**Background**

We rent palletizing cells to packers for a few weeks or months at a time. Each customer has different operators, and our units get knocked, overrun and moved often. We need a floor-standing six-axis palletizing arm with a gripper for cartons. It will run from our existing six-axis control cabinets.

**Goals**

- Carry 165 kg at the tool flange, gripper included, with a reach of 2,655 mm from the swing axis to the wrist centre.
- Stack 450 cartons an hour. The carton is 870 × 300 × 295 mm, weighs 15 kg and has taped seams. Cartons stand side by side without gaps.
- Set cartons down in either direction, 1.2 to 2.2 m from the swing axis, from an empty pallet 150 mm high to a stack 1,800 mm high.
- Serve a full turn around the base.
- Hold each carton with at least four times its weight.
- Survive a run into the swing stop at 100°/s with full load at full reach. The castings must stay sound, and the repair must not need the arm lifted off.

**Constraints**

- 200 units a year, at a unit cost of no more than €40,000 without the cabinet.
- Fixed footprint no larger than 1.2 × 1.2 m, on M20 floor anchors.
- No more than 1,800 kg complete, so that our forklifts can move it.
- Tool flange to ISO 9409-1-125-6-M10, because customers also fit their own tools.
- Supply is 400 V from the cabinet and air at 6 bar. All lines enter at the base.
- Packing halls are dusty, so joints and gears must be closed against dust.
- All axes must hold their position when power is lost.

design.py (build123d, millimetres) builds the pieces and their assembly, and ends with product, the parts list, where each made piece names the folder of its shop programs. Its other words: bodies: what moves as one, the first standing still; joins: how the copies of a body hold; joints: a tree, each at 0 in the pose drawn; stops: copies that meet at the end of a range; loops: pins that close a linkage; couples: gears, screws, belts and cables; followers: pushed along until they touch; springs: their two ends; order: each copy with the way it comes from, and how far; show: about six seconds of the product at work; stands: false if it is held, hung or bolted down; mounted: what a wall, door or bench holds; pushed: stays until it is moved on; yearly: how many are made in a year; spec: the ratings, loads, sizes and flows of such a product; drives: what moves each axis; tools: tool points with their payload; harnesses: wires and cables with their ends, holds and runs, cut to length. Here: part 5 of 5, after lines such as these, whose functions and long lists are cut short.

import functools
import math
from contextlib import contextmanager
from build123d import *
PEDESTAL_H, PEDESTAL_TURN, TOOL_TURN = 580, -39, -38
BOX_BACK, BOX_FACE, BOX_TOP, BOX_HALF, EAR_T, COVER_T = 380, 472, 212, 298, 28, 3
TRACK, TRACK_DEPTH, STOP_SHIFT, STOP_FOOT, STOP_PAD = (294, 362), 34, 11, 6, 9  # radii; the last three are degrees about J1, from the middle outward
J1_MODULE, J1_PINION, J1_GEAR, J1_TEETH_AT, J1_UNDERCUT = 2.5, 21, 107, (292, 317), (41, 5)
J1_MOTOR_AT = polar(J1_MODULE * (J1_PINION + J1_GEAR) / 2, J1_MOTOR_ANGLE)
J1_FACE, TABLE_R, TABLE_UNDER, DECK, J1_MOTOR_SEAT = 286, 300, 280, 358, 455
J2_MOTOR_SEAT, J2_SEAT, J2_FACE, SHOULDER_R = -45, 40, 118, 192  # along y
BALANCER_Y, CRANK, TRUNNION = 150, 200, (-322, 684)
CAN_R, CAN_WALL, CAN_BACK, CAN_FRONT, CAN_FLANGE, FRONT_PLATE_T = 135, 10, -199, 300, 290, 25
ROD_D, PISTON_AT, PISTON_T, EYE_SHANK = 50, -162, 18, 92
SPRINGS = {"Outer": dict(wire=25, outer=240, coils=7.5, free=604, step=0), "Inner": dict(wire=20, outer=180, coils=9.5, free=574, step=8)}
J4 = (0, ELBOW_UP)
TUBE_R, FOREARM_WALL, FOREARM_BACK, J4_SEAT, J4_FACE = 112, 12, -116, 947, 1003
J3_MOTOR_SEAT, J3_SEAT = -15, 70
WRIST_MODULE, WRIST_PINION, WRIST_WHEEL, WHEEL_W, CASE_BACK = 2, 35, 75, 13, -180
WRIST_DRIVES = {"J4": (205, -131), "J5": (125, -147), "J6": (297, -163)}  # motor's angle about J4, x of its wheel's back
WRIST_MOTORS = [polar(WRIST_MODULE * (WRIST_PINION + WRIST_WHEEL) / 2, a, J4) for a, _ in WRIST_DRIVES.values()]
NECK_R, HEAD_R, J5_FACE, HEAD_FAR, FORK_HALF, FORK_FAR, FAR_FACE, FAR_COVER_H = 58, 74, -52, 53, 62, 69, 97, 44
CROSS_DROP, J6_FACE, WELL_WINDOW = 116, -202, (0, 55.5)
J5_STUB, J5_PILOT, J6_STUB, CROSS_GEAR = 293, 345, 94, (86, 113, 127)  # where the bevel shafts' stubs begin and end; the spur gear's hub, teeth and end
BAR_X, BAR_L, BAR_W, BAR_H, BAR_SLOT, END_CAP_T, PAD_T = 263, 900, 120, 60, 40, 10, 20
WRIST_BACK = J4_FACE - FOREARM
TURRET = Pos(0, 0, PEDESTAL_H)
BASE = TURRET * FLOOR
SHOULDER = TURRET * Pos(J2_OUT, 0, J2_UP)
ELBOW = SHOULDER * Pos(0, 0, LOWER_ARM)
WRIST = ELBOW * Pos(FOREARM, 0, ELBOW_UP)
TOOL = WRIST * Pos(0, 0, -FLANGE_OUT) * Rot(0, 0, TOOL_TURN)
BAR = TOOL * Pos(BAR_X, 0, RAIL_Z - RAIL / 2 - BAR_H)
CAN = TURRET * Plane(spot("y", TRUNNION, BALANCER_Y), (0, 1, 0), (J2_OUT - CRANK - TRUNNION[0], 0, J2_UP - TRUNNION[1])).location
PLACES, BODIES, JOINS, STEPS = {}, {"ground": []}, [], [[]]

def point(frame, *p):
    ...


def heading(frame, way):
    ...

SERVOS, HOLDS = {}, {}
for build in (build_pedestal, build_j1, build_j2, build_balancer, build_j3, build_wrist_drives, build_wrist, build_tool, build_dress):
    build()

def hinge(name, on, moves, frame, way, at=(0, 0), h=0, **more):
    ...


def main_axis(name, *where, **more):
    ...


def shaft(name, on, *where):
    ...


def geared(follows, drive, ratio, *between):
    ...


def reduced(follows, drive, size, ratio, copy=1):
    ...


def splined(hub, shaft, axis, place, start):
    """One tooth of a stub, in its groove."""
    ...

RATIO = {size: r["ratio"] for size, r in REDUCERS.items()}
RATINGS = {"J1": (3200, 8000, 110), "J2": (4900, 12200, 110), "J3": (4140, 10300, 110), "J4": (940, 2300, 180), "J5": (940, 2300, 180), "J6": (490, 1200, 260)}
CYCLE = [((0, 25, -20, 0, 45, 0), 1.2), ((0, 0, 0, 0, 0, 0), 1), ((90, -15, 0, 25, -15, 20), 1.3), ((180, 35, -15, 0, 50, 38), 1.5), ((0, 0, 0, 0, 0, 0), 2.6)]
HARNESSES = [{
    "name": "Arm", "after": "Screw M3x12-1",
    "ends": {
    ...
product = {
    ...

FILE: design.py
    # the ranges are the controller's; the buffered stops of J1, J2 and J3 stand one or two degrees beyond them
    "joints": [
        main_axis("J1", "ground", "turret", TURRET, "+z", h=J1_FACE, range=[PEDESTAL_TURN, PEDESTAL_TURN + 360]),  # 180 each way from the base's front
        main_axis("J2", "turret", "lower arm", SHOULDER, "+y", h=J2_SEAT, range=[-60, 76]),
        main_axis("J3", "lower arm", "forearm", ELBOW, "-y", h=J3_SEAT, range=[-79, 150]),  # with J2's travel, 365 against the horizon
        main_axis("J4", "forearm", "wrist", ELBOW, "+x", J4, J4_SEAT, range=[-360, 360]),
        main_axis("J5", "wrist", "hand", WRIST, "-y", h=J5_FACE, range=[-35, 215]),  # 125 each way from straight
        main_axis("J6", "hand", "tool", WRIST, "+z", h=J6_FACE, range=[-360 - TOOL_TURN, 360 - TOOL_TURN]),
        hinge("J1 stop", "ground", "stop block", BASE, "+z", h=BOX_TOP - TRACK_DEPTH / 2, range=[-2 * STOP_SHIFT, 0]),
        hinge("balancer swing", "turret", "balancer", CAN, "+x"),
        {"name": "balancer stroke", "type": "slide", "on": "balancer", "moves": "balancer rod", "at": point(CAN, 0, 0, CAN_FRONT), "axis": heading(CAN, "+z")},
        shaft("J1 gear", "turret", TURRET, "+z", (0, 0), J1_FACE),
        shaft("J1 rotor", "turret", TURRET, "+z", J1_MOTOR_AT, J1_MOTOR_SEAT),
        shaft("J2 rotor", "turret", SHOULDER, "+y", (0, 0), J2_MOTOR_SEAT),
        shaft("J3 rotor", "forearm", ELBOW, "+y", (0, 0), J3_MOTOR_SEAT),
        *[shaft(f"{axis} rotor", "forearm", ELBOW, "+x", at, CASE_BACK) for axis, at in zip(WRIST_DRIVES, WRIST_MOTORS)],
        shaft("J4 shaft", "forearm", ELBOW, "+x", J4, FOREARM_BACK),
        shaft("J5 shaft", "forearm", ELBOW, "+x", J4, WRIST_DRIVES["J4"][1] + 3),
        shaft("J5 bevel", "wrist", WRIST, "+x", (0, 0), WRIST_BACK),
        shaft("J5 input", "wrist", WRIST, "-y", (0, 0), J5_FACE),
        shaft("J6 shaft", "forearm", ELBOW, "+x", J4, CASE_BACK + 10),
        shaft("J6 bevel", "wrist", WRIST, "+x", (0, 0), -FORK_HALF),
        shaft("upper cross shaft", "wrist", WRIST, "+y", (0, 0), HEAD_FAR - 8),
        shaft("upper cross gear", "hand", WRIST, "+y", (0, 0), FAR_FACE),
        shaft("lower cross shaft", "hand", WRIST, "+y", (0, -CROSS_DROP), FORK_HALF),
        shaft("J6 input", "hand", WRIST, "+z", (0, 0), J6_FACE + 25)],
    "loops": [{"between": ["balancer rod", "lower arm"], "at": point(SHOULDER, -CRANK, BALANCER_Y, 0), "axis": [0, 1, 0]},
              # the wrist is a differential: these splines carry the turns of J4 and J5 back to the motors behind them
              splined("upper cross gear", "upper cross shaft", "J6", PLACES["J6 bevel shaft"][1], J6_STUB),
              splined("J6 shaft", "J6 bevel", "J6", PLACES["J6 bevel shaft"][0], J6_STUB),
              splined("J5 shaft", "J5 bevel", "J5", PLACES["J5 bevel pinion"][0], J5_STUB)],
    "followers": [{"joint": "J1 stop", "between": ["Stop block-1", "Stop dog-1"], "pushed": True}],
    "stops": [{"joint": "J1 stop", "at": 0, "between": ["Stop block-1", "Stop pad-1"]},
              {"joint": "J1 stop", "at": -2 * STOP_SHIFT, "between": ["Stop block-1", "Stop pad-2"]}],
    "couples": [
        reduced("J1 gear", "J1", "J1", RATIO["J1"] - 1),
        geared("J1 rotor", "J1 gear", -J1_GEAR / J1_PINION, "J1 pinion-1", "Centre gear-1"),
        reduced("J2 rotor", "J2", "Arm", RATIO["Arm"]),
        reduced("J3 rotor", "J3", "Arm", RATIO["Arm"], 2),
        reduced("J4 shaft", "J4", "J4", RATIO["J4"]),
        dict(geared("J5 input", "J5", 1 - RATIO["J5"], "J5 reducer input-1", "J5 reducer end bearing-1"), unit=True),
        geared("J5 bevel", "J5 input", 1, "J5 bevel pinion-1", "J5 bevel wheel-1"),
        reduced("J6 input", "J6", "J6", RATIO["J6"]),
        geared("lower cross shaft", "J6 input", 1, "J6 bevel shaft-3", "J6 bevel wheel-1"),
        geared("upper cross gear", "lower cross shaft", -1, "Cross gear-1", "Cross gear-2"),
        geared("J6 bevel", "upper cross shaft", 1, "J6 bevel shaft-1", "J6 bevel shaft-2"),
        *[geared(f"{axis} rotor", f"{axis} shaft", -WRIST_WHEEL / WRIST_PINION, f"{axis} pinion-1", f"{axis} wheel-1") for axis in WRIST_DRIVES]],
    "springs": [{"copy": f"{name} spring-1", "from": ["balancer rod", point(CAN, 0, 0, PISTON_AT + s["step"])], "to": ["balancer", point(CAN, 0, 0, CAN_FRONT - s["step"])]}
                for name, s in SPRINGS.items()],
    # the J6 motor turns with J4 as well as with J5
    "drives": [{"joint": axis, "by": [SERVOS[axis][0], SERVOS[axis][0].replace("stator", "rotor")], "rated": rated, "peak": peak, "speed": speed, "brake": True,
                **{"J5": {"with": "J4"}, "J6": {"with": "J5"}}.get(axis, {})}
               for axis, (rated, peak, speed) in RATINGS.items()],
    "tools": [{"on": "Tool flange-1", "at": point(TOOL, 0, 0, 0), "payload_kg": 165}],  # the gripper is part of these 165 kg
    "harnesses": HARNESSES,
    "order": STEPS[0],
    "show": [{"move": dict(zip(RATINGS, angles)), "seconds": seconds} for angles, seconds in CYCLE],
    "stands": False,
    "mounted": ["Floor plate-1"],  # on eight M20 floor anchors
    "spec": {"grams": 1090000 + 410000 + 25000,  # the arm, and estimates for pedestal and tool
             "volts": 400,
             "flows": [{"of": "air", "bar": 6, "in": point(BAR, -10, BAR_L / 2 + 30, 27), "out": point(BAR, 0, -BAR_L / 2 - END_CAP_T - 25, 12), "bore": 3}]},
}
